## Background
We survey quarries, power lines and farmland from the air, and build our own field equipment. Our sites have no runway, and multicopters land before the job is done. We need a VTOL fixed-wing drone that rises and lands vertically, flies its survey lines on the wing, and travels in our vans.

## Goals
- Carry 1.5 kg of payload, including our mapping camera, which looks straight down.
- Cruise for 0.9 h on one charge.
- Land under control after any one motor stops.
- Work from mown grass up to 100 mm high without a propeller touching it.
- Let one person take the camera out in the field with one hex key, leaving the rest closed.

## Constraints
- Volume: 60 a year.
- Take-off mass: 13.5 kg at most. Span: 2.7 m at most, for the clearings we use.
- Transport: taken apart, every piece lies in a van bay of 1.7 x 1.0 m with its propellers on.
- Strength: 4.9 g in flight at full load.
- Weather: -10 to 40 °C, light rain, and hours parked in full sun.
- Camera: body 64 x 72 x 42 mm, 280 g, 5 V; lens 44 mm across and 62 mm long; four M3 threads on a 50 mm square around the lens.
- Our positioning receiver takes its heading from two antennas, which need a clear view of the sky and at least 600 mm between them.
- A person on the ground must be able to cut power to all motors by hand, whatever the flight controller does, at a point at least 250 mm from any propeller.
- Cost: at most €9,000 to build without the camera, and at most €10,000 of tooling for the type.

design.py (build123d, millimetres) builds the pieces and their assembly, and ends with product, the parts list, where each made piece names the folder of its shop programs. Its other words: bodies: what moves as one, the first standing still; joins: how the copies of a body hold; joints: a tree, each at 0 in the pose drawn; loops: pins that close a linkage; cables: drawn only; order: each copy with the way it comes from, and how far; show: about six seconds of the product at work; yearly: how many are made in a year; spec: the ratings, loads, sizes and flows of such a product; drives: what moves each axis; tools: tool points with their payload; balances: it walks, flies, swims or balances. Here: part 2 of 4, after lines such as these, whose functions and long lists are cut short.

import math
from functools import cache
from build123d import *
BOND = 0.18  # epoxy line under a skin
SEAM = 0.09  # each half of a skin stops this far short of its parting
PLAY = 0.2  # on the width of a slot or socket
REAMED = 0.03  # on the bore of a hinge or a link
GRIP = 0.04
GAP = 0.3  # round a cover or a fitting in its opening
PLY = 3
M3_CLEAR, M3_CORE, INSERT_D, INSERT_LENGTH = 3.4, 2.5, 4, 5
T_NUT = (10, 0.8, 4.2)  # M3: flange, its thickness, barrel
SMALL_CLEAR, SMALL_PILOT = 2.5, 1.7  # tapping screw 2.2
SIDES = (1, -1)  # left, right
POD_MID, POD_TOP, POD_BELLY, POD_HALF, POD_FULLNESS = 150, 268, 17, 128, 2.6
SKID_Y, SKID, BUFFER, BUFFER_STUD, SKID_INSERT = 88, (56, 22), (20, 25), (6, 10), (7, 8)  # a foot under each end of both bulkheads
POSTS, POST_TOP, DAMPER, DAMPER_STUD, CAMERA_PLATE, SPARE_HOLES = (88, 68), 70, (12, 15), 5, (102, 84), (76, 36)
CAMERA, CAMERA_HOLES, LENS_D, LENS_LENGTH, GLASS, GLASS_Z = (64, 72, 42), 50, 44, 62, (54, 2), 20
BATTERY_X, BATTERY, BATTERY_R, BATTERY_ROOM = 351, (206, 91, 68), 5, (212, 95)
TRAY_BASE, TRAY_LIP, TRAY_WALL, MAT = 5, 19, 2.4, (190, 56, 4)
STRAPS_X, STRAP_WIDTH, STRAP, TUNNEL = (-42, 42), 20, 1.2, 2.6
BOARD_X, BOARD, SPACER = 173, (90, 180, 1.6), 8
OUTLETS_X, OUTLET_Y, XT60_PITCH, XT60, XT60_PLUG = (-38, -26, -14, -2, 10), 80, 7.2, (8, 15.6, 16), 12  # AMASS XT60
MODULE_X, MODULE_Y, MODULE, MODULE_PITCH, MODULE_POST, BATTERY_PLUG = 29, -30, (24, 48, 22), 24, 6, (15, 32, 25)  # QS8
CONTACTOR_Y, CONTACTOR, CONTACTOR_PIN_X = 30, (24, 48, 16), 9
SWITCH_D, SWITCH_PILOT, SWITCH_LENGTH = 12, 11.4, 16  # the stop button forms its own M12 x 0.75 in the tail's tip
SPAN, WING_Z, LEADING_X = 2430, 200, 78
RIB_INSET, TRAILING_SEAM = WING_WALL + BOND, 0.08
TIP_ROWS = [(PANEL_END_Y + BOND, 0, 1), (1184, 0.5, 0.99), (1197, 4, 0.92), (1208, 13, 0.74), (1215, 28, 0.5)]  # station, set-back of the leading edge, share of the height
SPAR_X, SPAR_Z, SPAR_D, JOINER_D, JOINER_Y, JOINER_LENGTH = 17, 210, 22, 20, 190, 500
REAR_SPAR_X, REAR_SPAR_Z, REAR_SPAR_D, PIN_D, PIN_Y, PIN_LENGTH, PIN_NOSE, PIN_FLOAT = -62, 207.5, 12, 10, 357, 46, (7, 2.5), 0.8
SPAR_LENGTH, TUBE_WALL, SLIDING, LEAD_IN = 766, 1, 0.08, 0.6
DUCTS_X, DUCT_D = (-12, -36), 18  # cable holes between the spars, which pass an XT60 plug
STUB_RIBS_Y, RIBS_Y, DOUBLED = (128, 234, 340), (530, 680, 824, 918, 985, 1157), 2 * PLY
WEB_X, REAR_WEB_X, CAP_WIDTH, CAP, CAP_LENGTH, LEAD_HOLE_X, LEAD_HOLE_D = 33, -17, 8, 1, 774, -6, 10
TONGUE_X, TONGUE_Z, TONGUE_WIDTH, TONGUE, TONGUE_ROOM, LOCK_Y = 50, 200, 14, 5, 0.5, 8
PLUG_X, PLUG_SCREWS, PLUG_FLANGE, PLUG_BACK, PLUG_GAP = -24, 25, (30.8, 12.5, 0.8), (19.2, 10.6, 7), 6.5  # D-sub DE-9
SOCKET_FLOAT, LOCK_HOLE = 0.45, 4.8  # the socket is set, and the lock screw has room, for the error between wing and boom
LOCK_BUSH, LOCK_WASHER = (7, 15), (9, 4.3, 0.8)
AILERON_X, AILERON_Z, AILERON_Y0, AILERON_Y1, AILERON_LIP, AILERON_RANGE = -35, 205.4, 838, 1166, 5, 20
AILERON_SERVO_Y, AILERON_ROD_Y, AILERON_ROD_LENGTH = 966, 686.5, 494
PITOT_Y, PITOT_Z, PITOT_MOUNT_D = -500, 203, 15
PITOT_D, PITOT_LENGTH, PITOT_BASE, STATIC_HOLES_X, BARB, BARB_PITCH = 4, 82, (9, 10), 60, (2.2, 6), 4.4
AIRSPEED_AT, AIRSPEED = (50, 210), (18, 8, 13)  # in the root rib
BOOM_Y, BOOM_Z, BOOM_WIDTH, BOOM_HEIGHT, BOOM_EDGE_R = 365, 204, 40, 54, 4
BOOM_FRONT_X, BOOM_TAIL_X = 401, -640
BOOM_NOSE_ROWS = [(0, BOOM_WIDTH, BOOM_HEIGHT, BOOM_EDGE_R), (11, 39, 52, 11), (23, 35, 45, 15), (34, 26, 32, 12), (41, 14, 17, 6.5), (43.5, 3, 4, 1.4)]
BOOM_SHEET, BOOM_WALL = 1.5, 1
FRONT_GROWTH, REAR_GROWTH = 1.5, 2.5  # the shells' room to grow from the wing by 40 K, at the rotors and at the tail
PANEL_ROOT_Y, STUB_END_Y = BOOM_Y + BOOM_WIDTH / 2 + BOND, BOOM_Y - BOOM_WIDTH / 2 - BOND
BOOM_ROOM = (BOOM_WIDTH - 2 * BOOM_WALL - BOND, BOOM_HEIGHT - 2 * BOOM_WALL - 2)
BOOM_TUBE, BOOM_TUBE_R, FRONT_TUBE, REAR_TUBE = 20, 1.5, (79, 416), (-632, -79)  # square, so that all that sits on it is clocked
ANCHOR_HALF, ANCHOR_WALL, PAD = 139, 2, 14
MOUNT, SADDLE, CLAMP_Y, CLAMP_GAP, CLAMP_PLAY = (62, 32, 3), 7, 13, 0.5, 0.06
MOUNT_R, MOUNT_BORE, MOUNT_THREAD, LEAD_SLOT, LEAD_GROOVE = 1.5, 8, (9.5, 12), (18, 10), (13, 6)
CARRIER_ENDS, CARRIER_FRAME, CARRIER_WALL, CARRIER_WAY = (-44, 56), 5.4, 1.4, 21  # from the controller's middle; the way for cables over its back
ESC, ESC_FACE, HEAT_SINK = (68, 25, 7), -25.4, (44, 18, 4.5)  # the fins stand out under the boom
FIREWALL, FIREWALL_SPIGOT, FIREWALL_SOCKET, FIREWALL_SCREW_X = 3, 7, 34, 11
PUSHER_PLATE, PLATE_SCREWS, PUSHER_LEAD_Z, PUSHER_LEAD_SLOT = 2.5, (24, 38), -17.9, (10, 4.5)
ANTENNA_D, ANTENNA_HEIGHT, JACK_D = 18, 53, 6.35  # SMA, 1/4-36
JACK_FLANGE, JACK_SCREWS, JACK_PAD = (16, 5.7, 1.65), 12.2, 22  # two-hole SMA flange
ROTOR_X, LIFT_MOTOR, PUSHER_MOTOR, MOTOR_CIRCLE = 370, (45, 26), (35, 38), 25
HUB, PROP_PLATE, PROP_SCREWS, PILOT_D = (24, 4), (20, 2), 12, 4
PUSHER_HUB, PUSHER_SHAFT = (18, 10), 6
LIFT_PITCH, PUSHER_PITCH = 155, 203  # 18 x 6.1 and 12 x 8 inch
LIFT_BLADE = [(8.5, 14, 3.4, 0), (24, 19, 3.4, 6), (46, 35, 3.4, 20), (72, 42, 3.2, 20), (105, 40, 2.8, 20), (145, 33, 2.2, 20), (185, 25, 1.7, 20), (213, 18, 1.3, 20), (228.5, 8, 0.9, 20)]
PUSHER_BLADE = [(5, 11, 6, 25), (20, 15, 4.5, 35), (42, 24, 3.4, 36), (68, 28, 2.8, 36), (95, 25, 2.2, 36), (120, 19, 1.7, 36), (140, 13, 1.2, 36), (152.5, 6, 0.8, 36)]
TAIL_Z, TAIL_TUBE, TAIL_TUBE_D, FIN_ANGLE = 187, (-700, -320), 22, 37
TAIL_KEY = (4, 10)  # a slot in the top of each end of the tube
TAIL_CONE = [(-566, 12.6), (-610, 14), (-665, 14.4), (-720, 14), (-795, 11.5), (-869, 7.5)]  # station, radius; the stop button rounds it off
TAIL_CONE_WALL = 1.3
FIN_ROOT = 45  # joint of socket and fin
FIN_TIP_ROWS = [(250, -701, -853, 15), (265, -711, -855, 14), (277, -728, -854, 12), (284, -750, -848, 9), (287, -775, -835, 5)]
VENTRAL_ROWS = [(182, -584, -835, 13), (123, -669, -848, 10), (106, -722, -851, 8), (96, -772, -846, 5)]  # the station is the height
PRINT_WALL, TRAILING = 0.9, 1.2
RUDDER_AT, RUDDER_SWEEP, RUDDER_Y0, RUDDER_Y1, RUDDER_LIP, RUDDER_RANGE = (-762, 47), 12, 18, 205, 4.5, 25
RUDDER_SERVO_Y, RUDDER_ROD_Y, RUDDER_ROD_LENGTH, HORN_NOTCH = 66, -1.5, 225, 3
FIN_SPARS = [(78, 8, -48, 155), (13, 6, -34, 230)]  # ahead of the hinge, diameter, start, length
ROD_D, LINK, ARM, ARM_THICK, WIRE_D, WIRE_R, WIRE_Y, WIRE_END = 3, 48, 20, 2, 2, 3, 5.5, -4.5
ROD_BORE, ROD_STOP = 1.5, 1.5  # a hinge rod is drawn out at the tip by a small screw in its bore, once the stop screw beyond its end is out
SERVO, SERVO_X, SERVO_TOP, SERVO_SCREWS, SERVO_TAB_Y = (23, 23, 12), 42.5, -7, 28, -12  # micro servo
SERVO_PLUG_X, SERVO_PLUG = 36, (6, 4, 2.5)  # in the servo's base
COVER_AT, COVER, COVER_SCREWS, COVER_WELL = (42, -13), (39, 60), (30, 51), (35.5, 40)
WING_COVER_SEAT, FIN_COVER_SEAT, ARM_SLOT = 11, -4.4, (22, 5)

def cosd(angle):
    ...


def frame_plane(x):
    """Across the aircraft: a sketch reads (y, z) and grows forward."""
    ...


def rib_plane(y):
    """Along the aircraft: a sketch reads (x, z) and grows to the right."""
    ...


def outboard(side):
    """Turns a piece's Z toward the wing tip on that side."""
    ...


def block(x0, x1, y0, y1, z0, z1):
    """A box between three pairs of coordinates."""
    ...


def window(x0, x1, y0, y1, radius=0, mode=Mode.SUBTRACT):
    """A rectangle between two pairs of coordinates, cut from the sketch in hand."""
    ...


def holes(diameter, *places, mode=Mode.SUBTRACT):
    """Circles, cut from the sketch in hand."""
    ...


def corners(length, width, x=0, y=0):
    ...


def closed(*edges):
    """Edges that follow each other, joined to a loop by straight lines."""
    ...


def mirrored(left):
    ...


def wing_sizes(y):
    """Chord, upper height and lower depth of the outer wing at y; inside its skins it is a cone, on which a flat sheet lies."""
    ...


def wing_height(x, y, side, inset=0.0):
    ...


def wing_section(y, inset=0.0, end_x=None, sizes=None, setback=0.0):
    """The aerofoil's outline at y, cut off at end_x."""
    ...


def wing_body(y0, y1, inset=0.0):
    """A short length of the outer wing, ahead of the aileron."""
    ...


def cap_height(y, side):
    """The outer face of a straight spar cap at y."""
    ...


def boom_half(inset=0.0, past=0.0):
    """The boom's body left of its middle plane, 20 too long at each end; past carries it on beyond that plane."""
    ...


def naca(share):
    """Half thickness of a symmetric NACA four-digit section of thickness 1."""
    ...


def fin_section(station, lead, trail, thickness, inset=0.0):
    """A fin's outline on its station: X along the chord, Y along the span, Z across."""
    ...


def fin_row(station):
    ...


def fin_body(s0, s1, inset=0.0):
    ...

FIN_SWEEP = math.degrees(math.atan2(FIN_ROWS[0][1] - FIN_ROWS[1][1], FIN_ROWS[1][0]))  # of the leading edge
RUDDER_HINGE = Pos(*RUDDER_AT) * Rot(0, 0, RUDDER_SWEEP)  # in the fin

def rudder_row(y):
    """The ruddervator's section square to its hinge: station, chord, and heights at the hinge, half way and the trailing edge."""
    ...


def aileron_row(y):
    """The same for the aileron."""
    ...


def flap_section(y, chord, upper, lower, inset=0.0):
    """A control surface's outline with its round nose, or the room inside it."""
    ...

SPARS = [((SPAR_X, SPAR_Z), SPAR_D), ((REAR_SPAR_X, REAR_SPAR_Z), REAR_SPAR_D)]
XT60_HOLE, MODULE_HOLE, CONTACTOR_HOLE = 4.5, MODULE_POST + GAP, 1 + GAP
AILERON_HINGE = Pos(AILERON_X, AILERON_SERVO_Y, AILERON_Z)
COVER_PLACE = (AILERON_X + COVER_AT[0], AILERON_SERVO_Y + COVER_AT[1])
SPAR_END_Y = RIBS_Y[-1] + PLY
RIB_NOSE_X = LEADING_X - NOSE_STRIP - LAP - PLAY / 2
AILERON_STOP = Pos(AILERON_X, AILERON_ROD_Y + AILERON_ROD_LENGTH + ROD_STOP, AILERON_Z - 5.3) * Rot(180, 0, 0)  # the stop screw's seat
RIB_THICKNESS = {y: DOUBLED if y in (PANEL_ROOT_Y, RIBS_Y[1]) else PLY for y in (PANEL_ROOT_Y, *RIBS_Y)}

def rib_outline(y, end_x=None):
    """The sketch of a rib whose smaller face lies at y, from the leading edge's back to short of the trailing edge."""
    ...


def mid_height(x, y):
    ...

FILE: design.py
def wing_rib(y):
    """The outer wing's rib whose inner face lies at y, slotted from above for the webs. The two ribs that bear on the joiner are each two of one shape, glued together."""
    root, in_aileron_bay = y < RIBS_Y[0], y > AILERON_Y0
    outer = y + RIB_THICKNESS[y]
    with BuildPart() as rib:
        with BuildSketch(rib_plane(PLY / 2)):
            add(rib_outline(outer, REAR_WEB_X - PLY / 2 if in_aileron_bay else None))
            for x in (WEB_X,) if root else (WEB_X, REAR_WEB_X):
                window(x - (PLY + PLAY) / 2, x + (PLY + PLAY) / 2, mid_height(x, y), POD_TOP)
            for side in SIDES:
                seat = cap_height(outer, side) - side * (CAP + 0.03)
                window(WEB_X - (CAP_WIDTH + PLAY) / 2, WEB_X + (CAP_WIDTH + PLAY) / 2, seat, seat + side * 10)
            holes(JOINER_D + PLAY / 2 if y < JOINER_Y + JOINER_LENGTH else 10, (SPAR_X, SPAR_Z if y < JOINER_Y + JOINER_LENGTH else mid_height(SPAR_X, y)))
            if root:
                with Locations((REAR_SPAR_X, REAR_SPAR_Z)):  # the rear pin sets the incidence only, so its distance from the joiner is free
                    SlotOverall(PIN_D + 2 * PIN_FLOAT, PIN_D + PLAY / 4, mode=Mode.SUBTRACT)
                with Locations((PLUG_X, SPAR_Z)):
                    RectangleRounded(PLUG_BACK[0] + PLAY, PLUG_BACK[1] + PLAY, 3, mode=Mode.SUBTRACT)
                holes(3.1, *((PLUG_X + way * PLUG_SCREWS / 2, SPAR_Z) for way in SIDES))
                with Locations((TONGUE_X, TONGUE_Z)):
                    Rectangle(TONGUE_WIDTH + PLAY, TONGUE + PLAY, mode=Mode.SUBTRACT)
                with Locations(AIRSPEED_AT):
                    RectangleRounded(AIRSPEED[0] + PLAY, AIRSPEED[1] + PLAY, 2, mode=Mode.SUBTRACT)
            else:
                holes(LEAD_HOLE_D, (LEAD_HOLE_X, mid_height(LEAD_HOLE_X, y)))
            if y == RIBS_Y[2]:
                holes(ROD_D + REAMED, (AILERON_X, AILERON_Z))
            elif y == RIBS_Y[0]:
                holes(12, (AILERON_X, mid_height(AILERON_X, y)))
        extrude(amount=PLY, dir=(0, -1, 0))
    return rib.part


def make_root_rib():
    return wing_rib(PANEL_ROOT_Y)


def make_pin_rib():
    return wing_rib(RIBS_Y[0])


def make_joiner_rib():
    """The aileron's hinge rod butts on it."""
    return wing_rib(RIBS_Y[1])


def make_hinge_rib():
    return wing_rib(RIBS_Y[2])


def make_inner_servo_rib():
    return wing_rib(RIBS_Y[3])


def make_outer_servo_rib():
    return wing_rib(RIBS_Y[4])


def make_tip_rib():
    return wing_rib(RIBS_Y[5])


def web(x, ribs, edge):
    """A shear web, slotted from below for the ribs (inner face, thickness); edge gives its height at (y, side)."""
    y0, y1 = ribs[0][0], sum(ribs[-1])
    stations = [y0 + (y1 - y0) * k / 4 for k in range(5)]
    with BuildPart() as part:
        with BuildSketch(frame_plane(-PLY / 2)):
            Polygon(*((y, edge(y, -1)) for y in stations), *((y, edge(y, 1)) for y in stations[::-1]), align=None)
            for y, thickness in ribs:
                window(y - PLAY / 2, y + thickness + PLAY / 2, 0, mid_height(x, y))
            for (a, _), (b, _) in zip(ribs, ribs[1:]):
                count = round((b - a) / 55)
                for y in (a + (b - a) * (k + 0.5) / count + PLY / 2 for k in range(count)):
                    with Locations((y, (edge(y, 1) + edge(y, -1)) / 2)):
                        SlotOverall((b - a) / count - 22, (edge(y, 1) - edge(y, -1)) * 0.55, mode=Mode.SUBTRACT)
        extrude(amount=PLY, dir=(1, 0, 0))
    return part.part


def make_main_web():
    return web(WEB_X, list(RIB_THICKNESS.items()), lambda y, side: cap_height(y, side) - side * (CAP + 0.03))


def make_rear_web():
    return web(REAR_WEB_X, list(RIB_THICKNESS.items())[1:], lambda y, side: wing_height(REAR_WEB_X - PLY / 2, y, side, RIB_INSET))


TONGUE_REACH = BOOM_WIDTH / 2 + BOND - LOCK_Y  # from the lock screw to the root rib


def make_lock_tongue():
    """About the hole that the lock screw's end passes through; the head lies behind the root rib."""
    with BuildPart() as tongue:
        with BuildSketch(Plane.XY.offset(-TONGUE / 2)):
            neck = TONGUE_REACH + DOUBLED
            window(-TONGUE_WIDTH / 2, TONGUE_WIDTH / 2, -TONGUE_WIDTH / 2, neck + 5, 4, Mode.ADD)
            window(-TONGUE_WIDTH / 2 - 4, TONGUE_WIDTH / 2 + 4, neck, neck + 7, 1.5, Mode.ADD)
            holes(LOCK_HOLE, (0, 0))
        extrude(amount=TONGUE)
    return tongue.part


@cache
def make_rear_pin():
    """Bonded in the end of the rear spar; its cone finds the slot in the wing's root."""
    radius, (nose, tip) = (PIN_D - SLIDING) / 2, PIN_NOSE
    with BuildPart() as pin:
        with BuildSketch(Plane.XZ):
            Polygon((0, 0), (radius, 0), (radius, PIN_LENGTH - nose), (tip, PIN_LENGTH), (0, PIN_LENGTH), align=None)
        revolve(axis=Axis.Z)
    return pin.part


@cache
def make_left_wing_tip():
    """Plugs into the skins, and carries the outer end of the hinge rod, with the stop screw across its bore."""
    def section(y, setback, share, inset=0.0, end_x=None):
        chord, upper, lower = wing_sizes(y)
        return wing_section(y, inset, end_x, (chord, upper * share, lower * share), setback)

    lip = AILERON_X + 2 * AILERON_LIP
    with BuildPart() as tip:
        add(Solid.make_loft([section(*row) for row in TIP_ROWS]))
        add(Solid.make_loft([wing_section(y, RIB_INSET + lead_in, lip) for y, lead_in in ((SPAR_END_Y, 0.12), (TIP_ROWS[0][0] + 1, -0.03))], ruled=True))
        add(block(RIB_NOSE_X, LEADING_X + 1, SPAR_END_Y - 1, TIP_ROWS[0][0], 0, POD_TOP), mode=Mode.SUBTRACT)
        room = [(SPAR_END_Y - 1, 11, 0.82), (TIP_ROWS[2][0] + 3, 10, 0.76)]
        with Locations((0, 0, 0.7)):
            add(Solid.make_loft([section(*row, 1.2, lip + 3) for row in room], ruled=True), mode=Mode.SUBTRACT)
        for diameter, y in ((ROD_D + REAMED, SPAR_END_Y), (ROD_D + GAP, AILERON_STOP.position.Y + 3)):
            with BuildSketch(rib_plane(y)):
                holes(diameter, (AILERON_X, AILERON_Z), mode=Mode.ADD)
            extrude(amount=-SPAN / 2, mode=Mode.SUBTRACT)
        with Locations(AILERON_STOP * Pos(0, 0, 5)):
            CounterBoreHole(SMALL_PILOT / 2, 2.4, 5, 13)
    return tip.part


def make_right_wing_tip():
    return mirrored(make_left_wing_tip())


FLAP_BEARING = 4


def flap(row, y0, y1, horn_y):
    """A hollow control surface about its hinge at the horn, with a reamed bearing at each end and a rib under the horn."""
    with BuildPart() as part:
        add(Solid.make_loft([flap_section(*row(y)) for y in (y0, y1)], ruled=True))
        for bay in ((y0 + FLAP_BEARING, horn_y - 2), (horn_y + 4, y1 - FLAP_BEARING)):
            add(Solid.make_loft([flap_section(*row(y), PRINT_WALL) for y in bay], ruled=True), mode=Mode.SUBTRACT)
        lower = row(horn_y)[3]
        with BuildSketch(rib_plane(ARM_THICK)):
            Polygon((1, lower[0] + 1), (-18, lower[0] + 3), (-3, -ARM - 1.5), (3.3, -ARM), align=None)
            holes(7, (0, -ARM), mode=Mode.ADD)
            holes(WIRE_D + REAMED, (0, -ARM))
        extrude(amount=ARM_THICK, dir=(0, -1, 0))
        with BuildSketch(Plane.XZ):
            holes(ROD_D + REAMED, (0, 0), mode=Mode.ADD)
            holes(4, (-7, row(y1)[2][0] / 2 + row(y1)[3][0] / 2 - 0.2), mode=Mode.ADD)  # lets the powder out
        extrude(amount=SPAN, both=True, mode=Mode.SUBTRACT)
        with BuildSketch(Plane.XZ):
            holes(ROD_D + GAP, (0, 0), mode=Mode.ADD)
        extrude(amount=10, both=True, mode=Mode.SUBTRACT)
    return part.part


@cache
def make_left_aileron():
    return flap(aileron_row, AILERON_Y0, AILERON_Y1, AILERON_SERVO_Y)


def make_right_aileron():
    return mirrored(make_left_aileron())


SERVO_HOLES = [SERVO_X + way * SERVO_SCREWS / 2 for way in SIDES]
COVER_HOLES = corners(*COVER_SCREWS, *COVER_AT)
HEAD_SEAT = 1.3  # the cover's thickness under a screw's head


def servo_cover(skin, room, seat):
    """Cut from the skin on the side of seat; two posts on its back carry the servo."""
    way = 1 if seat > 0 else -1
    with BuildPart() as well:
        with BuildSketch():
            with Locations(COVER_AT):
                Rectangle(COVER[0] + 2, COVER_WELL[1])
        extrude(amount=30, both=True)
        add(room, mode=Mode.INTERSECT)
        for x in SERVO_HOLES:
            add(block(x - 2.3, x + 2.3, SERVO_TAB_Y - 8, SERVO_TAB_Y, -40, 40), mode=Mode.SUBTRACT)
    with BuildPart() as cover:
        with BuildSketch(Plane.XY.offset(seat)):
            with Locations(COVER_AT):
                RectangleRounded(*COVER, 3)
        extrude(amount=way * 20)
        add(skin, mode=Mode.INTERSECT)
        add(well.part, mode=Mode.SUBTRACT)
        with BuildSketch(rib_plane(SERVO_TAB_Y)):
            for x in SERVO_HOLES:
                window(x - 2.3, x + 2.3, -way * 4, seat, mode=Mode.ADD)
                holes(SMALL_PILOT, (x, 0))
        extrude(amount=8)
        with Locations(*(Pos(x, y, seat + way * (HEAD_SEAT + 10)) * Rot(0 if way > 0 else 180, 0, 0) for x, y in COVER_HOLES)):
            CounterBoreHole(SMALL_CLEAR / 2, 2.4, 10, 10 + HEAD_SEAT)
        if way < 0:
            with BuildSketch():
                with Locations((LINK, ARM_THICK / 2)):
                    SlotOverall(*ARM_SLOT)
            extrude(amount=-20, mode=Mode.SUBTRACT)
    return cover.part


@cache
def make_left_wing_servo_cover():
    ends = (RIBS_Y[3], RIBS_Y[4] + PLY)
    skin, room = (AILERON_HINGE.inverse() * wing_body(*ends, inset) for inset in (0, RIB_INSET))
    return servo_cover(skin, room, WING_COVER_SEAT)


def make_right_wing_servo_cover():
    return mirrored(make_left_wing_servo_cover())


@cache
def make_left_servo_frame():
    """Bonded between two ribs under the upper skin; the cover is screwed to it."""
    y0, y1, seat = RIBS_Y[3] + PLY, RIBS_Y[4], AILERON_Z + WING_COVER_SEAT
    with BuildPart() as frame:
        with BuildSketch(Plane.XY.offset(seat - 7)):
            window(REAR_WEB_X + PLY / 2 + PLAY / 2, WEB_X - CAP_WIDTH / 2 - PLAY, y0 + PLAY / 2, y1 - PLAY / 2, mode=Mode.ADD)
            with Locations(COVER_PLACE):
                RectangleRounded(*COVER_WELL, 1, mode=Mode.SUBTRACT)
            holes(SMALL_PILOT, *corners(*COVER_SCREWS, *COVER_PLACE))
        extrude(amount=20)
        add(wing_body(y0 - 1, y1 + 1, RIB_INSET), mode=Mode.INTERSECT)
        with BuildSketch(Plane.XY.offset(seat)):
            with Locations(COVER_PLACE):
                RectangleRounded(COVER[0] + 2 * GAP, COVER[1] + 2 * GAP, 3 + GAP)
        extrude(amount=20, mode=Mode.SUBTRACT)
    return frame.part


def make_right_servo_frame():
    return mirrored(make_left_servo_frame())


@cache
def make_pushrod():
    """A wire staple: one leg in the horn, one in the servo's arm."""
    with BuildPart() as rod:
        with BuildLine() as path:
            FilletPolyline((0, WIRE_END), (0, WIRE_Y), (LINK, WIRE_Y), (LINK, WIRE_END), radius=WIRE_R)
        with BuildSketch(rib_plane(WIRE_END)):
            Circle(WIRE_D / 2)
        sweep(path=path.wire())
    return rod.part


def make_pitot_mount():
    """A blister on the right leading edge."""
    radius, y = PITOT_MOUNT_D / 2, -PITOT_Y
    with BuildPart() as mount:
        with BuildSketch(Plane((0, y, PITOT_Z))):
            with Locations((LEADING_X - 5, 0)):
                Ellipse(20, radius)
            window(0, 2 * LEADING_X, -PITOT_MOUNT_D, (PITOT_D + PLAY) / 2)
        revolve(axis=Axis((0, y, PITOT_Z), (1, 0, 0)))
        add(wing_body(y - 20, y + 20, -0.15), mode=Mode.SUBTRACT)
        mirror(about=Plane.XZ, mode=Mode.REPLACE)
    return mount.part


# ---------------------------------------------------------------- booms, about the boom's axis

MOTOR_HOLES = corners(MOTOR_CIRCLE * cosd(45), MOTOR_CIRCLE * cosd(45))
CLAMP_X = (MOUNT[0] - SADDLE) / 2
SOCKET_FACE_Y = BOOM_WIDTH / 2 + BOND - 2 * PLUG_FLANGE[2] - PLUG_GAP  # where the wing socket's flange seats
BOOM_SPARS = [((x, z - BOOM_Z), d) for (x, z), d in SPARS]
PLUG_Z, LOCK_Z = SPAR_Z - BOOM_Z, TONGUE_Z - BOOM_Z
BOOM_WINDOW = (DUCTS_X[1] - DUCT_D / 2, DUCTS_X[0] + DUCT_D / 2, PLUG_Z - 9, PLUG_Z + 9)
BOOM_INSIDE = BOOM_WIDTH - 2 * BOOM_WALL
FRAME_X = ESC[0] / 2 - 1  # a carrier's two frames
CARRIER_PITCH, ESC_BACK = CARRIER_ENDS[1] - CARRIER_ENDS[0], ESC_FACE + ESC[2]
# The carriers butt on the anchor, on each other and on the firewall: x of the controller, and the way to its motor
CARRIERS = [(end * (ANCHOR_HALF - CARRIER_ENDS[0] + k * CARRIER_PITCH), end) for end in SIDES for k in (0, 1)] + [(BOOM_TAIL_X + FIREWALL_SOCKET + CARRIER_ENDS[1], -1)]
SHELL_SCREWS = [(x + end * FRAME_X * (-1) ** (k + 1), 0) for k, (x, end) in enumerate(CARRIERS)] + [(BOOM_TAIL_X + FIREWALL_SCREW_X, 0)]  # the outer shell comes off for the controllers
JACK_HOLES = [(way * JACK_SCREWS / 2, 0) for way in SIDES]


def tube_room(depth):
    """For a boom tube, from a mouth with a lead-in at x = 0 toward -X."""
    size = BOOM_TUBE + PLAY
    with BuildPart() as room:
        with BuildSketch(frame_plane(-LEAD_IN)) as section:
            RectangleRounded(size, size, 1)
        extrude(section.sketch, LEAD_IN - depth)
        extrude(section.sketch, LEAD_IN, taper=-45)
    return room.part


def tube_sleeve(wall):
    """The outline of a socket for a boom tube, added to the sketch in hand."""
    RectangleRounded(BOOM_TUBE + PLAY + 2 * wall, BOOM_TUBE + PLAY + 2 * wall, 1 + wall)


def boom_notches():
    """In the shell's rim: x from, x to, 1 above or -1 below, and the depth from the parting."""
    notches = [(-JACK_PAD / 2 - GAP, JACK_PAD / 2 + GAP, 1, PAD / 2 + GAP), (TONGUE_X - PAD / 2 - GAP, TONGUE_X + PAD / 2 + GAP, -1, LOCK_Y + PAD / 2 + GAP)]
    for x, level in ((end * ROTOR_X, level) for end in SIDES for level in SIDES):
        half, inward = MOUNT[0] / 2 + FRONT_GROWTH, -1 if x > 0 else 1
        notches.append((x - half, x + half, level, MOUNT[1] / 2 + GAP))
        notches.append((*sorted((x, x + inward * (half + LEAD_SLOT[0]))), level, LEAD_SLOT[1] / 2))
    half = HEAT_SINK[0] / 2 + REAR_GROWTH
    return notches + [(x - half, x + half, -1, HEAT_SINK[1] / 2 + GAP) for x, _ in CARRIERS]


def boom_openings():
    """In the shell's side, read as (x, z): spars, cables and lock tongue."""
    with BuildSketch() as openings:
        for place, d in BOOM_SPARS:
            holes(d + 2 * GAP, place, mode=Mode.ADD)
        window(*BOOM_WINDOW, 3, Mode.ADD)
        with Locations((TONGUE_X, LOCK_Z)):
            SlotOverall(TONGUE_WIDTH + 8, TONGUE + 4)
    return openings.sketch


@cache
def make_left_boom_shell():
    """Located at the spars; under its screws it has slots, along which it grows in the sun."""
    with BuildPart() as shell:
        add(boom_half())
        add(boom_half(BOOM_WALL, 1), mode=Mode.SUBTRACT)
        add(block(BOOM_TAIL_X + REAR_GROWTH, BOOM_FRONT_X - FRONT_GROWTH, SEAM, BOOM_WIDTH, -BOOM_HEIGHT, BOOM_HEIGHT), mode=Mode.INTERSECT)
        with BuildSketch(rib_plane(BOOM_WIDTH)):
            add(boom_openings())
            with Locations(*SHELL_SCREWS):
                SlotCenterToCenter(2 * REAR_GROWTH, SMALL_CLEAR)
        extrude(amount=BOOM_WIDTH, mode=Mode.SUBTRACT)
        for x0, x1, level, depth in boom_notches():
            with BuildSketch(Plane.XY):
                window(x0, x1, -depth, depth, mode=Mode.ADD)
            extrude(amount=level * BOOM_HEIGHT, mode=Mode.SUBTRACT)
    return shell.part


def make_right_boom_shell():
    return mirrored(make_left_boom_shell())


@cache
def make_left_anchor():
    """Threads on both spars and sockets both boom tubes; the boom's shells carry no load."""
    width, height = BOOM_ROOM
    with BuildPart() as anchor:
        with BuildSketch(Plane.YZ):
            RectangleRounded(width, height, BOOM_EDGE_R)
            RectangleRounded(width - 2 * ANCHOR_WALL, height - 2 * ANCHOR_WALL, BOOM_EDGE_R - ANCHOR_WALL, mode=Mode.SUBTRACT)
        extrude(amount=ANCHOR_HALF, both=True)
        # tube sockets, each on a level web and an upright one, with a collar to stop on
        depth = ANCHOR_HALF - FRONT_TUBE[0]
        for way in SIDES:
            with BuildSketch(frame_plane(way * ANCHOR_HALF)):
                tube_sleeve(ANCHOR_WALL)
                Rectangle(width - 1, ANCHOR_WALL)
                window(-ANCHOR_WALL / 2, ANCHOR_WALL / 2, 0, height / 2 - 1, mode=Mode.ADD)
                Rectangle(BOOM_TUBE - 4, BOOM_TUBE - 4, mode=Mode.SUBTRACT)
            extrude(amount=-way * (depth + ANCHOR_WALL))
            add(Rot(0, 0, 90 - way * 90) * Pos(ANCHOR_HALF, 0) * tube_room(depth), mode=Mode.SUBTRACT)
        # spar sleeves
        with BuildSketch(Plane.XZ):
            for place, d in BOOM_SPARS:
                holes(d + 2 * ANCHOR_WALL, place, mode=Mode.ADD)
        extrude(amount=width / 2, both=True)
        for (x, z), d in BOOM_SPARS:
            with Locations(Pos(x, -width / 2, z) * Rot(90, 0, 0)):
                CounterSinkHole((d + PLAY) / 2, d / 2 + 0.7, width, 90)
        # cable window inboard, the wing socket's recess outboard
        with BuildSketch(rib_plane(SOCKET_FACE_Y - 6)):
            window(BOOM_WINDOW[0], BOOM_WINDOW[1], BOOM_WINDOW[2], BOOM_WINDOW[3], 3, Mode.ADD)
        extrude(amount=SOCKET_FACE_Y - 6 - width / 2)
        with BuildSketch(rib_plane(SOCKET_FACE_Y)):
            with Locations((PLUG_X, PLUG_Z)):
                RectangleRounded(PLUG_FLANGE[0] + 2, PLUG_FLANGE[1] + 2, 1.5)
        extrude(amount=-width, mode=Mode.SUBTRACT)
        with BuildSketch(rib_plane(SOCKET_FACE_Y)):
            with Locations((PLUG_X, PLUG_Z)):
                RectangleRounded(PLUG_BACK[0] + 2 * SOCKET_FLOAT, PLUG_BACK[1] + 2 * SOCKET_FLOAT, 3)
            holes(SMALL_PILOT, *((PLUG_X + way * PLUG_SCREWS / 2, PLUG_Z) for way in SIDES), mode=Mode.ADD)
        extrude(amount=7, mode=Mode.SUBTRACT)
        with BuildSketch(rib_plane(-width / 2)):
            window(*BOOM_WINDOW, 3, Mode.ADD)
        extrude(amount=-ANCHOR_WALL, mode=Mode.SUBTRACT)
        # wing lock: a pad under the boom, a post for the screw's bush and a flared pocket for the tongue
        with BuildSketch(Plane.XY.offset(-BOOM_HEIGHT / 2)):
            with Locations((TONGUE_X, 0)):
                Rectangle(PAD, 2 * LOCK_Y + PAD)
        extrude(amount=(BOOM_HEIGHT - height) / 2 + 1)
        with BuildSketch(Plane.XY.offset(1 - height / 2)):
            holes(LOCK_BUSH[0] + 6, (TONGUE_X, LOCK_Y), mode=Mode.ADD)
        extrude(amount=height / 2 + LOCK_Z - 2)
        with BuildSketch(rib_plane(width / 2)):
            with Locations((TONGUE_X, LOCK_Z)):
                Rectangle(TONGUE_WIDTH + 6, TONGUE + 7)
        extrude(amount=width / 2 + 1.5)
        with BuildSketch(rib_plane(width / 2 - 1.5)) as pocket:
            with Locations((TONGUE_X, LOCK_Z)):
                Rectangle(TONGUE_WIDTH + 2 * TONGUE_ROOM, TONGUE + 2 * TONGUE_ROOM)
        extrude(pocket.sketch, width / 2 - 1.5, mode=Mode.SUBTRACT)
        extrude(pocket.sketch, -1.5, taper=-45, mode=Mode.SUBTRACT)
        with BuildSketch(Plane.XY.offset(-BOOM_HEIGHT / 2)):
            with Locations((TONGUE_X, LOCK_Y)):
                RegularPolygon((LOCK_BUSH[0] + PLAY) / 2, 6, major_radius=False)
        extrude(amount=LOCK_BUSH[1], mode=Mode.SUBTRACT)
        with Locations(Pos(TONGUE_X, LOCK_Y, -BOOM_HEIGHT / 2) * Rot(180, 0, 0)):
            Hole(4.4 / 2, BOOM_HEIGHT / 2 + LOCK_Z + TONGUE + 2)
        # antenna pad
        with BuildSketch(Plane.XY.offset(BOOM_HEIGHT / 2)):
            Rectangle(JACK_PAD, PAD)
        extrude(amount=-7)
        with BuildSketch(Plane.XY.offset(BOOM_HEIGHT / 2)):
            Rectangle(JACK_FLANGE[0] + 2 * GAP, JACK_FLANGE[1] + 2 * GAP)
        extrude(amount=-JACK_FLANGE[2], mode=Mode.SUBTRACT)
        with Locations((0, 0, BOOM_HEIGHT / 2)):
            Hole((JACK_D + PLAY) / 2, 8)
            with Locations(*JACK_HOLES):
                Hole(SMALL_PILOT / 2, 8)
        # lightening windows in both sides
        with BuildSketch(Plane.XZ):
            for way in SIDES:
                window(way * (FRONT_TUBE[0] + 4), way * (ANCHOR_HALF - 12), -height / 2 + 5, -BOOM_TUBE / 2 - ANCHOR_WALL - 1, 3, Mode.ADD)
        extrude(amount=width, both=True, mode=Mode.SUBTRACT)
    return anchor.part


def make_right_anchor():
    return mirrored(make_left_anchor())


@cache
def make_motor_mount():
    """Half of a clamp, with the motor's seat on top and a groove for cables over the tube. Turned over, it is the other half: its plain holes meet the tapped ones."""
    top = BOOM_HEIGHT / 2
    with BuildPart() as mount:
        with BuildSketch(Plane.XY.offset(top)):
            RectangleRounded(*MOUNT[:2], MOUNT_R)
        extrude(amount=CLAMP_GAP / 2 - top)
        with BuildSketch():
            Rectangle(MOUNT[0] - 2 * SADDLE, MOUNT[1] + 2)
        extrude(amount=top - MOUNT[2], mode=Mode.SUBTRACT)
        with BuildSketch(Plane.YZ):
            Rectangle(BOOM_TUBE + CLAMP_PLAY, BOOM_TUBE)
            Rectangle(LEAD_GROOVE[0], BOOM_TUBE + 2 * LEAD_GROOVE[1])
        extrude(amount=MOUNT[0], both=True, mode=Mode.SUBTRACT)
        with Locations((0, 0, top)):
            Hole(MOUNT_BORE / 2, MOUNT[2])
            with Locations(*MOTOR_HOLES, *((way * CLAMP_X, CLAMP_Y) for way in SIDES)):
                Hole(M3_CLEAR / 2, top)
        with Locations(*(Pos(way * CLAMP_X, -CLAMP_Y, CLAMP_GAP / 2) * Rot(180, 0, 0) for way in SIDES)):
            Hole(3 / 2, MOUNT_THREAD[0])
            Hole(M3_CORE / 2, MOUNT_THREAD[1])
    return mount.part


@cache
def make_controller_carrier():
    """Two frames on the boom tube hold a speed controller by its corners, fins down, and take the shells' screws; the rails between them are its stops."""
    leg, half = ESC[1] / 2 + PLAY + CARRIER_WALL, (BOOM_TUBE + PLAY) / 2
    with BuildPart() as carrier:
        with BuildSketch(*(frame_plane(way * FRAME_X) for way in SIDES)):
            window(-leg, leg, ESC_FACE + 1.4, 0, mode=Mode.ADD)
            window(-CARRIER_WAY / 2, CARRIER_WAY / 2, ESC_FACE, -half - CARRIER_WALL)
            tube_sleeve(CARRIER_WALL)
            Rectangle(BOOM_INSIDE, 6)
        extrude(amount=CARRIER_FRAME / 2, both=True)
        with BuildSketch(frame_plane(CARRIER_ENDS[0])):
            for side in SIDES:
                window(side * half, side * (half + CARRIER_WALL), -3, 3, mode=Mode.ADD)
        extrude(amount=CARRIER_PITCH)
        add(block(-ESC[0] / 2 - PLAY, ESC[0] / 2 + PLAY, -ESC[1] / 2 - PLAY, ESC[1] / 2 + PLAY, ESC_FACE, ESC_BACK), mode=Mode.SUBTRACT)
        for turn in (0, 180):
            add(Rot(0, 0, turn) * Pos(FRAME_X + CARRIER_FRAME / 2, 0) * tube_room(CARRIER_FRAME + 1), mode=Mode.SUBTRACT)
        with Locations(*(Pos(way * FRAME_X, side * BOOM_INSIDE / 2) * outboard(side) for way in SIDES for side in SIDES)):
            Hole(SMALL_PILOT / 2, 7)
    return carrier.part


@cache
def make_boom_nose():
    """A hollow bullet with a socket for the end of the tube; about its back."""
    def sections(rows, inset=0.0):
        return [frame_plane(x + inset * (x == 0)) * RectangleRounded(width - 2 * inset, height - 2 * inset, radius - inset) for x, width, height, radius in rows]

    outside, inside, depth = sections(BOOM_NOSE_ROWS), sections(BOOM_NOSE_ROWS[:4], ANCHOR_WALL), FRONT_TUBE[1] - BOOM_FRONT_X
    with BuildPart() as nose:
        loft(outside)
        loft(inside, mode=Mode.SUBTRACT)
        with BuildSketch(Plane.YZ):
            tube_sleeve(ANCHOR_WALL)
            Rectangle(BOOM_TUBE - 4, BOOM_TUBE - 4, mode=Mode.SUBTRACT)
        extrude(amount=depth + ANCHOR_WALL)
        add(Rot(0, 0, 180) * tube_room(depth), mode=Mode.SUBTRACT)
    return nose.part


@cache
def make_firewall():
    """Closes the boom's tail and sockets the tube, under which the motor's leads pass to a slot; about the boom's end."""
    stop = REAR_TUBE[0] - BOOM_TAIL_X
    with BuildPart() as wall:
        with BuildSketch(frame_plane(-FIREWALL)):
            RectangleRounded(BOOM_WIDTH, BOOM_HEIGHT, BOOM_EDGE_R)
        extrude(amount=FIREWALL - BOND)
        with BuildSketch(frame_plane(-BOND)):
            RectangleRounded(BOOM_INSIDE, BOOM_ROOM[1], BOOM_EDGE_R)
        extrude(amount=FIREWALL_SPIGOT)
        with BuildSketch(Plane.YZ):
            tube_sleeve(ANCHOR_WALL)
        extrude(amount=FIREWALL_SOCKET)
        with BuildSketch(Plane.YZ):
            Rectangle(BOOM_INSIDE, ANCHOR_WALL)
        extrude(amount=FIREWALL_SOCKET - 8)
        with BuildSketch(Plane.YZ):
            Rectangle(BOOM_INSIDE, 6)
        extrude(amount=FIREWALL_SCREW_X + 4)
        with Locations(*(Pos(FIREWALL_SCREW_X, side * BOOM_INSIDE / 2) * outboard(side) for side in SIDES)):
            Hole(SMALL_PILOT / 2, 7)
        add(Pos(FIREWALL_SOCKET, 0) * tube_room(FIREWALL_SOCKET - stop), mode=Mode.SUBTRACT)
        with BuildSketch(frame_plane(-FIREWALL)):
            holes(7, *MOTOR_HOLES, mode=Mode.ADD)
        extrude(amount=2.5, mode=Mode.SUBTRACT)
        with BuildSketch(frame_plane(-FIREWALL)):
            holes(INSERT_D, *corners(*PLATE_SCREWS), mode=Mode.ADD)
        extrude(amount=INSERT_LENGTH + 2, mode=Mode.SUBTRACT)
        with BuildSketch(frame_plane(-FIREWALL)):
            Circle(7)
            with Locations((0, PUSHER_LEAD_Z)):
                SlotOverall(*PUSHER_LEAD_SLOT)
        extrude(amount=FIREWALL + stop + 1, mode=Mode.SUBTRACT)
    return wall.part


@cache
def make_pusher_plate():
    """Notched from below, so that it comes off with the motor's leads in place."""
    with BuildPart() as plate:
        with BuildSketch():
            RectangleRounded(BOOM_WIDTH - 4, BOOM_HEIGHT - 4, 6)
            holes(M3_CLEAR, *MOTOR_HOLES, *corners(*PLATE_SCREWS))
            holes(8, (0, 0))
            window(-PUSHER_LEAD_SLOT[0] / 2 - 1, PUSHER_LEAD_SLOT[0] / 2 + 1, -BOOM_HEIGHT, PUSHER_LEAD_Z + PUSHER_LEAD_SLOT[1] / 2 + 1, 3)
        extrude(amount=PUSHER_PLATE)
    return plate.part


PROP_HOLES = [(way * PROP_SCREWS / 2, 0) for way in SIDES]


@cache
def make_hub_plate():
    with BuildPart() as plate:
        with BuildSketch():
            Circle(PROP_PLATE[0] / 2)
            holes(PILOT_D + PLAY, (0, 0))
            holes(3.2, *PROP_HOLES)
        extrude(amount=PROP_PLATE[1])
    return plate.part


# ---------------------------------------------------------------- tail

FIN_PLACES = [Pos(0, 0, TAIL_Z) * Rot(side * FIN_ANGLE, 0, 0) for side in SIDES]
RUDDER_SERVO = RUDDER_HINGE * Pos(0, RUDDER_SERVO_Y)
RUDDER_STOP_Y, RUDDER_STOP_Z = RUDDER_ROD_Y + RUDDER_ROD_LENGTH + ROD_STOP, -4.6  # the stop screw's seat, under the fin's tip
FIN_UPRIGHT = Rot(0, FIN_SWEEP, 0) * Rot(90, 0, 0)


def along_hinge(x, diameter, y0, y1):
    """A round bar parallel to the ruddervator's hinge, in the fin."""
    return RUDDER_HINGE * Solid.make_cylinder(diameter / 2, y1 - y0, Plane((x, y0, 0), z_dir=(0, 1, 0)))

def make_tail_socket():
    """The tail cone, keyed on the tube's end, with the roots of both fins and the ventral fin. The ruddervators' hinge rods butt on it."""
    root = fin_body(5, FIN_ROOT - BOND)
    room = fin_body(4, FIN_ROOT + 1, PRINT_WALL + 0.1).cut(*(along_hinge(x, d + 4, -80, 20) for x, d, _, _ in FIN_SPARS), along_hinge(0, ROD_D + 2, -80, 20))
    sockets = [along_hinge(x, d + PLAY, start, 20) for x, d, start, _ in FIN_SPARS]
    upright = Rot(90, 0, 0) * Pos(0, -TAIL_Z)
    keel = upright * Solid.make_loft([fin_section(*row) for row in VENTRAL_ROWS])
    keel_room = upright * Solid.make_loft([fin_section(z, lead - 6, trail, thickness - 0.6, PRINT_WALL) for z, lead, trail, thickness in VENTRAL_ROWS[:3]], ruled=True)

    def both(shape):
        return [Rot(FIN_ANGLE, 0, 0) * shape, Rot(180 - FIN_ANGLE, 0, 0) * shape]

    (mouth, _), *_, (end, _) = TAIL_CONE
    bore, stop, inside = (TAIL_TUBE_D + PLAY) / 2, TAIL_TUBE[0], [(x, radius - TAIL_CONE_WALL) for x, radius in TAIL_CONE]
    with BuildPart() as cone:
        with BuildSketch(Plane.XZ.rotated((180, 0, 0))):
            with BuildLine():
                Spline(*TAIL_CONE)
                Polyline(TAIL_CONE[-1], (end, 0), (mouth, 0), TAIL_CONE[0])
            make_face()
        revolve(axis=Axis.X)
    with BuildPart() as socket:
        add([*both(root), keel])
        add([*both(room), keel_room], mode=Mode.SUBTRACT)
        add(cone.part)
        # the tube bears at the mouth and under the fins' main spars
        with BuildSketch():
            Polygon((mouth + 1, 0), (mouth + 1, bore + 1.4), (mouth - 0.4, bore), (mouth - 25, bore), inside[1], (stop + 52, inside[1][1]), (stop + 45, bore), (stop, bore), (stop, bore - 1), (stop - 2, bore - 1),
                    (stop - 5, inside[3][1]), *inside[3:5], (end + SWITCH_LENGTH, inside[5][1] + 0.8), (end + SWITCH_LENGTH - 4, SWITCH_PILOT / 2), (end - 1, SWITCH_PILOT / 2), (end - 1, 0), align=None)
        revolve(axis=Axis.X, mode=Mode.SUBTRACT)
        add(block(stop - 1, stop + TAIL_KEY[1] - 1, -(TAIL_KEY[0] - PLAY / 2) / 2, (TAIL_KEY[0] - PLAY / 2) / 2, bore - 2.5, bore + 1))
        for shape in (*sockets, along_hinge(SERVO_X - 7, LEAD_HOLE_D, -50, -25)):
            add(both(shape), mode=Mode.SUBTRACT)
        with Locations((-750, 0, -10), (-780, 0, -10)):
            Cylinder(2, 14, mode=Mode.SUBTRACT)  # lets the powder out of the ventral fin
    return socket.part


@cache
def make_left_fin():
    """A shell on the sleeves of its spars and hinge rod, with a cove for the ruddervator and a servo bay underneath. Its leading edge stands upright, as it is printed."""
    (main_x, _, main_start, main_length), (rear_x, _, rear_start, rear_length) = FIN_SPARS
    (cx, cy), half = COVER_AT, PRINT_WALL / 2
    y0, y1 = RUDDER_Y0 - 0.6, RUDDER_Y1 + 0.6
    r0, r1 = (rudder_row(y)[2][0] + 0.8 for y in (y0, y1))

    def cove(wall):
        with BuildPart() as shape:
            add(block(-100, RUDDER_LIP + wall, y0 - wall, y1 + wall, -20, 20))
            add(Solid.make_cone(r0 + wall, r1 + wall, y1 - y0 + 2 * wall, Plane((0, y0 - wall, 0), z_dir=(0, 1, 0))))
            add(block(0, RUDDER_LIP + HORN_NOTCH + wall, RUDDER_SERVO_Y - 1.5 - wall, RUDDER_SERVO_Y + ARM_THICK + 1.5 + wall, -20, 0))  # the horn's way at full down
        return RUDDER_HINGE * shape.part

    with BuildPart() as room:
        add(Solid.make_loft([fin_section(*fin_row(FIN_ROOT - 1), PRINT_WALL), *(fin_section(*row, PRINT_WALL + 0.1 * k) for k, row in enumerate(FIN_TIP_ROWS[:3]))], ruled=True))
        add(cove(PRINT_WALL), mode=Mode.SUBTRACT)
        for x, d, start, length in FIN_SPARS:
            add(along_hinge(x, d + PLAY + 2 * PRINT_WALL, -100, start + length + 2), mode=Mode.SUBTRACT)
        add(along_hinge(0, ROD_D + 3, -100, 300), mode=Mode.SUBTRACT)
        webs = [block(main_x - half, main_x + half, -100, main_start + main_length + 40, -20, 20), block(rear_x - half, rear_x + half, -100, y0 + 8, -20, 20),
                block(0, rear_x, y0, rear_start + rear_length, -1.5, 1.5), block(-2.4, 2.4, y1, 300, -20, 20), block(-half, half, -100, y0, -20, 20)]
        for web_block in webs:
            add(RUDDER_HINGE * web_block, mode=Mode.SUBTRACT)
        add(RUDDER_SERVO * block(cx - COVER[0] / 2 - 1.3, cx + COVER[0] / 2 + 1.3, cy - COVER[1] / 2 - 1.3, cy + COVER[1] / 2 + 1.3, -20, FIN_COVER_SEAT + 1.4), mode=Mode.SUBTRACT)
        with BuildSketch(Plane(RUDDER_SERVO * Pos(0, 0, 2))):
            holes(5.4, *COVER_HOLES, mode=Mode.ADD)
        extrude(amount=-20, mode=Mode.SUBTRACT)
    with BuildPart() as fin:
        add(fin_body(FIN_ROOT, FIN_TIP_ROWS[0][0]))
        add(Solid.make_loft([fin_section(*row) for row in FIN_TIP_ROWS]))
        add(room.part, mode=Mode.SUBTRACT)
        add(cove(0), mode=Mode.SUBTRACT)
        add([along_hinge(x, d + PLAY, -100, start + length) for x, d, start, length in FIN_SPARS], mode=Mode.SUBTRACT)
        add(along_hinge(0, ROD_D + REAMED, -100, 300), mode=Mode.SUBTRACT)
        add(along_hinge(0, ROD_D + GAP, y1 - 1, y1 + 10), mode=Mode.SUBTRACT)
        add(along_hinge(-9, 4, y1 - 1, y1 + 3), mode=Mode.SUBTRACT)  # lets the powder out of the tip
        with Locations(RUDDER_HINGE * Pos(0, RUDDER_STOP_Y, RUDDER_STOP_Z - 3) * Rot(180, 0, 0)):
            CounterBoreHole(SMALL_PILOT / 2, 2.3, 3, 10.6)
        with BuildSketch(Plane(RUDDER_SERVO * Pos(0, 0, FIN_COVER_SEAT))):
            with Locations(COVER_AT):
                RectangleRounded(COVER[0] + 2 * GAP, COVER[1] + 2 * GAP, 3 + GAP)
        extrude(amount=-20, mode=Mode.SUBTRACT)
        with BuildSketch(Plane(RUDDER_SERVO * Pos(0, 0, FIN_COVER_SEAT))):
            with Locations(COVER_AT):
                RectangleRounded(*COVER_WELL, 1)
            holes(SMALL_PILOT, *COVER_HOLES, mode=Mode.ADD)
        extrude(amount=2.5 - FIN_COVER_SEAT, mode=Mode.SUBTRACT)
    with BuildPart() as upright:
        add(FIN_UPRIGHT * fin.part)
    return upright.part


def make_right_fin():
    return mirrored(make_left_fin())


@cache
def make_left_ruddervator():
    return flap(rudder_row, RUDDER_Y0, RUDDER_Y1, RUDDER_SERVO_Y)


def make_right_ruddervator():
    return mirrored(make_left_ruddervator())


@cache
def make_left_fin_servo_cover():
    skin, room = (RUDDER_SERVO.inverse() * fin_body(FIN_ROOT, FIN_TIP_ROWS[0][0], inset) for inset in (0, PRINT_WALL + 0.1))
    return servo_cover(skin, room, FIN_COVER_SEAT)


def make_right_fin_servo_cover():
    return mirrored(make_left_fin_servo_cover())


# ---------------------------------------------------------------- bought parts

MOTOR_BASE = (33, 5)


def stator(diameter, height, teeth):
    """The fixed part of an outrunner: base, bearing tube and wound stack."""
    with BuildPart() as part:
        Cylinder(MOTOR_BASE[0] / 2, MOTOR_BASE[1], align=(Align.CENTER, Align.CENTER, Align.MIN))
        Cylinder(6, height - 6, align=(Align.CENTER, Align.CENTER, Align.MIN))
        with BuildSketch(Plane.XY.offset(8)):
            Circle(diameter / 2 - 2.8)
            with PolarLocations(diameter * 0.36, teeth):
                Rectangle(diameter * 0.26, 1.4, mode=Mode.SUBTRACT)
        extrude(amount=height - 16)
        with Locations(Rot(180, 0, 0)):
            CounterBoreHole(PILOT_D / 2 + 0.02, 3.6, 2, height)
            with Locations(*MOTOR_HOLES):
                Hole(3 / 2, 4)
    return part.part


def bell(diameter, height, shaft, reach):
    """The turning part: magnet ring, vented lid, hub and shaft with its retaining collar."""
    outer, lid = diameter / 2, height - 5.5
    with BuildPart() as part:
        with BuildSketch(Plane.XZ):
            Polygon((0, 0.6), (3.2, 0.6), (3.2, 1.9), (PILOT_D / 2, 1.9), (PILOT_D / 2, height - 5.9), (4, height - 5.9), (4, lid), (outer - 2.4, lid), (outer - 2.4, 6), (outer, 6),
                    (outer, lid + 1), (outer - 2, lid + 3), (10, lid + 3), (10, height), (shaft / 2, height), (shaft / 2, height + reach - 0.5), (shaft / 2 - 0.5, height + reach), (0, height + reach), align=None)
        revolve(axis=Axis.Z)
        with BuildSketch(Plane.XY.offset(lid)):
            with PolarLocations((outer + 7.5) / 2, 6, 30):
                SlotOverall(outer * 0.5, (outer - 13.5) * 0.8, rotation=90)
        extrude(amount=3, mode=Mode.SUBTRACT)
    return part.part


def make_lift_stator():
    return stator(*LIFT_MOTOR, 18)


def make_lift_bell():
    with BuildPart() as part:
        add(bell(*LIFT_MOTOR, PILOT_D, HUB[1] + PROP_PLATE[1] + 1))
        with Locations(*((x, y, LIFT_MOTOR[1]) for x, y in PROP_HOLES)):
            Hole(3 / 2, 5)
    return part.part


def make_pusher_stator():
    return stator(*PUSHER_MOTOR, 12)


PUSHER_REACH = PUSHER_HUB[1] + 7.6


def make_pusher_bell():
    return bell(*PUSHER_MOTOR, PUSHER_SHAFT, PUSHER_REACH)


@cache
def propeller(lift):
    """Two twisted blades that pull toward +Z when they turn anticlockwise."""
    rows, pitch, hub = (LIFT_BLADE, LIFT_PITCH, HUB) if lift else (PUSHER_BLADE, PUSHER_PITCH, PUSHER_HUB)
    sections = []
    for radius, chord, thickness, steepest in rows:
        angle = min(math.degrees(math.atan(pitch / (2 * math.pi * radius))), steepest)
        shares = (0.03, 0.15, 0.4, 0.7, 1)
        camber = 0.12 * chord * (radius > hub[0])

        def point(share, side):
            return Vector(radius, chord * (0.45 - share), camber * (share * (1 - share) - 0.2) + side * (thickness * naca(share) + 0.15 * share))

        points = [*(point(u, 1) for u in shares[::-1]), point(0, 0), *(point(u, -1) for u in shares)]
        steps = [math.sqrt(u) for u in shares]
        sections.append(closed(Edge.make_spline(points, parameters=[*(-s for s in steps[::-1]), 0, *steps])).rotate(Axis.X, angle))
    blade = Solid.make_loft(sections)
    with BuildPart() as part:
        Cylinder(hub[0] / 2, hub[1])
        add([blade, Rot(0, 0, 180) * blade])
        with BuildSketch():
            Circle(((PILOT_D if lift else PUSHER_SHAFT) + 0.05) / 2)
            if lift:
                holes(3.2, *PROP_HOLES, mode=Mode.ADD)
        extrude(amount=hub[1], both=True, mode=Mode.SUBTRACT)
    return part.part


def make_lift_propeller_ccw():
    return propeller(True)


def make_lift_propeller_cw():
    return mirrored(propeller(True))


def make_pusher_propeller_ccw():
    return propeller(False)


def make_pusher_propeller_cw():
    return mirrored(propeller(False))


def make_servo():
    """About its output shaft, which points to +Y."""
    with BuildPart() as servo:
        with BuildSketch(rib_plane(SERVO_TOP)):
            with Locations((SERVO_X - LINK, 0)):
                RectangleRounded(SERVO[0], SERVO[2], 1)
        extrude(amount=SERVO[1])
        with BuildSketch(rib_plane(SERVO_TAB_Y + 2)):
            with Locations((SERVO_X - LINK, 0)):
                RectangleRounded(SERVO_SCREWS + 4.5, SERVO[2] - 2, 1.5)
            holes(2.3, *((x - LINK, 0) for x in SERVO_HOLES))
        extrude(amount=2)
        with BuildSketch(rib_plane(-3)):
            Circle(SERVO[2] / 2 - 0.3)
        extrude(amount=-3 - SERVO_TOP)
        with BuildSketch(rib_plane(-3)):
            Circle(2.45)
        extrude(amount=7, mode=Mode.SUBTRACT)
        with BuildSketch(rib_plane(SERVO_TOP - SERVO[1])):
            with Locations((SERVO_PLUG_X - LINK, 0)):
                Rectangle(SERVO_PLUG[0] - 1, SERVO_PLUG[1] - 1)
        extrude(amount=-4, mode=Mode.SUBTRACT)
    return servo.part


def make_servo_plug():
    """Stands on the servo's base, with its nose in the socket there."""
    with BuildPart() as part:
        add(case(*SERVO_PLUG, 0.6))
        with BuildSketch():
            Rectangle(SERVO_PLUG[0] - 1 + GRIP, SERVO_PLUG[1] - 1 + GRIP)
        extrude(amount=-4)
    return part.part


def make_servo_arm():
    with BuildPart() as arm:
        with BuildSketch(rib_plane(ARM_THICK)):
            Polygon((3.5, 0), (-3.5, 0), (-2.5, -ARM), (2.5, -ARM), align=None)
            Circle(3.5)
            holes(5, (0, -ARM), mode=Mode.ADD)
            holes(WIRE_D + REAMED, (0, -ARM))
        extrude(amount=ARM_THICK)
        with BuildSketch(Plane.XZ):
            Circle(3.5)
        extrude(amount=2.8)
        with BuildSketch(Plane.XZ):
            Circle(2.4)
        extrude(amount=9.9)
    return arm.part


def tube(outer, inner, length):
    """From z = 0 up."""
    with BuildPart() as part:
        with BuildSketch():
            Circle(outer / 2)
            if inner:
                Circle(inner / 2, mode=Mode.SUBTRACT)
        extrude(amount=length)
    return part.part


def make_joiner():
    """Its inner end, at z = 0, is chamfered."""
    with BuildPart() as joiner:
        add(tube(JOINER_D - SLIDING, JOINER_D - 2 * TUBE_WALL, JOINER_LENGTH))
        chamfer(joiner.edges().group_by(Axis.Z)[0].sort_by(SortBy.LENGTH)[-1], LEAD_IN)
    return joiner.part


def make_centre_spar():
    """Both mouths are chamfered."""
    with BuildPart() as spar:
        add(tube(SPAR_D, JOINER_D, SPAR_LENGTH))
        chamfer(spar.edges().filter_by(GeomType.CIRCLE).sort_by(SortBy.RADIUS)[:2], LEAD_IN)
    return spar.part


def boom_tube(length):
    """From z = 0 up."""
    with BuildPart() as part:
        with BuildSketch():
            RectangleRounded(BOOM_TUBE, BOOM_TUBE, BOOM_TUBE_R)
            RectangleRounded(BOOM_TUBE - 2 * TUBE_WALL, BOOM_TUBE - 2 * TUBE_WALL, BOOM_TUBE_R - TUBE_WALL, mode=Mode.SUBTRACT)
        extrude(amount=length)
    return part.part


def make_tail_tube():
    """Its slots lie toward -X."""
    length = TAIL_TUBE[1] - TAIL_TUBE[0]
    with BuildPart() as part:
        add(tube(TAIL_TUBE_D, TAIL_TUBE_D - 2 * TUBE_WALL, length))
        with Locations(*((-TAIL_TUBE_D / 2, 0, z) for z in (0, length))):
            Box(TAIL_TUBE_D / 2, TAIL_KEY[0], 2 * TAIL_KEY[1], mode=Mode.SUBTRACT)
    return part.part


def case(length, width, height, radius=2):
    """A boxed unit that stands on z = 0."""
    with BuildPart() as part:
        with BuildSketch():
            RectangleRounded(length, width, radius)
        extrude(amount=height)
        chamfer(part.edges().group_by(Axis.Z)[-1], min(radius / 2, 1))
    return part.part


def make_spar_cap():
    with BuildPart() as cap:
        Box(CAP_WIDTH, CAP_LENGTH, CAP)
    return cap.part


def make_speed_controller():
    length, width, height = HEAT_SINK
    with BuildPart() as unit:
        add(case(*ESC, 1))
        with BuildSketch(Plane.XY.offset(ESC[2])):
            Rectangle(length, width)
        extrude(amount=1)
        with BuildSketch(Plane.XY.offset(ESC[2])):
            with GridLocations(0, (width - 1) / 5, 1, 6):
                Rectangle(length, 1)
        extrude(amount=height)
    return unit.part


def make_battery():
    with BuildPart() as pack:
        with BuildSketch(frame_plane(0)) as end:
            Rectangle(*BATTERY[1:], align=(Align.CENTER, Align.MIN))
            fillet(end.vertices().group_by(Axis.Y)[-1], BATTERY_R)
        extrude(amount=BATTERY[0] / 2, both=True)
    return pack.part


def make_strap():
    """Round the pack and through the tray's tunnel."""
    with BuildSketch() as inside:
        window(-BATTERY[1] / 2, BATTERY[1] / 2, TUNNEL, TRAY_BASE + MAT[2] + BATTERY[2], mode=Mode.ADD)
        fillet(inside.vertices().group_by(Axis.Y)[-1], BATTERY_R)
    with BuildPart() as strap:
        with BuildSketch(Plane.YZ):
            add(inside.sketch)
            offset(amount=STRAP)
            add(inside.sketch, mode=Mode.SUBTRACT)
        extrude(amount=STRAP_WIDTH / 2, both=True)
    return strap.part


def socket(size, mouth, pitch, pin):
    """Stands on the board on two solder posts; mouth is the plug's size."""
    with BuildPart() as part:
        add(case(*size))
        with BuildSketch():
            holes(pin, *((0, way * pitch / 2) for way in SIDES), mode=Mode.ADD)
        extrude(amount=-BOARD[2] - 1.5)
        with BuildSketch(Plane.XY.offset(size[2])):
            add(keyed_nose(mouth))
        extrude(amount=-7, mode=Mode.SUBTRACT)
    return part.part


def keyed_nose(size):
    with BuildSketch() as nose:
        Rectangle(size[0] - 3, size[1] - 3)
        chamfer(nose.vertices().group_by(Axis.Y)[0], 1.5)
    return nose.sketch


def plug(size):
    with BuildPart() as part:
        add(case(*size))
        extrude(keyed_nose([side + GRIP for side in size]), 7, dir=(0, 0, -1))
    return part.part


def make_outlet():
    return socket(XT60, XT60, XT60_PITCH, XT60_HOLE - GAP)


def make_outlet_plug():
    return plug((*XT60[:2], XT60_PLUG))


def make_power_module():
    return socket(MODULE, BATTERY_PLUG, MODULE_PITCH, MODULE_POST)


def make_motor_contactor():
    """Stands on the board on two solder posts and a ground pin."""
    with BuildPart() as part:
        add(case(*CONTACTOR))
        with BuildSketch():
            holes(MODULE_POST, *((0, way * MODULE_PITCH / 2) for way in SIDES), mode=Mode.ADD)
            holes(CONTACTOR_HOLE - GAP, (CONTACTOR_PIN_X, 0), mode=Mode.ADD)
        extrude(amount=-BOARD[2] - 1.5)
    return part.part


def make_battery_plug():
    return plug(BATTERY_PLUG)


def make_camera():
    """Stands on its plate and looks down through it."""
    with BuildPart() as camera:
        add(case(*CAMERA, 4))
        with Locations(Rot(180, 0, 0)):
            Cylinder(LENS_D / 2, LENS_LENGTH, align=(Align.CENTER, Align.CENTER, Align.MIN))
            with Locations(*corners(CAMERA_HOLES, CAMERA_HOLES)):
                Hole(3 / 2, 7)
        with Locations(Pos(0, 0, -LENS_LENGTH) * Rot(180, 0, 0)):
            CounterSinkHole(LENS_D / 2 - 8, LENS_D / 2 - 3, 6, 100)
    return camera.part


def make_safety_switch():
    """Its flange lies on z = 0, and its round cap ends the tail cone."""
    flange = TAIL_CONE[-1][1]
    with BuildPart() as switch:
        with BuildSketch(Plane.XZ):
            with BuildLine():
                Polyline((0, 8), (0, -SWITCH_LENGTH), (5, -SWITCH_LENGTH), (5, -10), (SWITCH_D / 2, -10), (SWITCH_D / 2, 0), (flange, 0), (flange - 0.2, 1.5), (flange - 1, 1.5))
                RadiusArc((flange - 1, 1.5), (0, 8), 1 - flange)
            make_face()
        revolve(axis=Axis.Z)
    return switch.part


def make_pitot_tube():
    """A Prandtl probe: total pressure at its nose, static pressure at the ring of holes, and a barb for each; its base ends at z = 0."""
    with BuildPart() as probe:
        Cylinder(PITOT_D / 2, PITOT_LENGTH, align=(Align.CENTER, Align.CENTER, Align.MIN))
        fillet(probe.edges().sort_by(Axis.Z)[-1], 1.1)
        Cylinder(PITOT_BASE[0] / 2, PITOT_BASE[1], align=(Align.CENTER, Align.CENTER, Align.MAX))
        with BuildSketch(Plane.XY.offset(-PITOT_BASE[1])):
            holes(BARB[0], *((way * BARB_PITCH / 2, 0) for way in SIDES), mode=Mode.ADD)
        extrude(amount=-BARB[1])
        with Locations((0, 0, PITOT_LENGTH)):
            Hole(0.7, 10)
        with Locations(*(Pos(0, 0, STATIC_HOLES_X) * Rot(0, 0, turn) * Rot(0, 90, 0) * Pos(0, 0, PITOT_D / 2) for turn in range(45, 360, 90))):
            Hole(0.4, 0.8)
    return probe.part


def make_airspeed_sensor():
    with BuildPart() as sensor:
        add(case(*AIRSPEED))
        with BuildSketch(Plane.XY.offset(AIRSPEED[2])):
            holes(BARB[0], (0, 0), (BARB_PITCH, 0), mode=Mode.ADD)
        extrude(amount=BARB[1])
    return sensor.part


def make_buffer():
    """Stands on z = 0, with its stud upward."""
    with BuildPart() as buffer:
        Cylinder(BUFFER[0] / 2, BUFFER[1], align=(Align.CENTER, Align.CENTER, Align.MIN))
        fillet(buffer.edges().sort_by(Axis.Z)[0], 2)
        Cylinder(BUFFER_STUD[0] / 2, BUFFER[1] + BUFFER_STUD[1], align=(Align.CENTER, Align.CENTER, Align.MIN))
    return buffer.part


def make_damper():
    """A rubber bobbin on z = 0, with an M3 stud below and an M3 hole above."""
    with BuildPart() as damper:
        Cylinder(DAMPER[0] / 2, DAMPER[1], align=(Align.CENTER, Align.CENTER, Align.MIN))
        Cylinder(3 / 2, DAMPER_STUD, align=(Align.CENTER, Align.CENTER, Align.MAX))
        with Locations((0, 0, DAMPER[1])):
            Hole(3 / 2, DAMPER_STUD + 1)
    return damper.part


def make_t_nut():
    """Its flange lies under z = 0, and its barrel goes up into the plywood."""
    flange, thickness, barrel = T_NUT
    with BuildPart() as nut:
        add([Pos(0, 0, -thickness) * tube(flange, 3, thickness), tube(barrel, 3, PLY - PLAY)])
    return nut.part
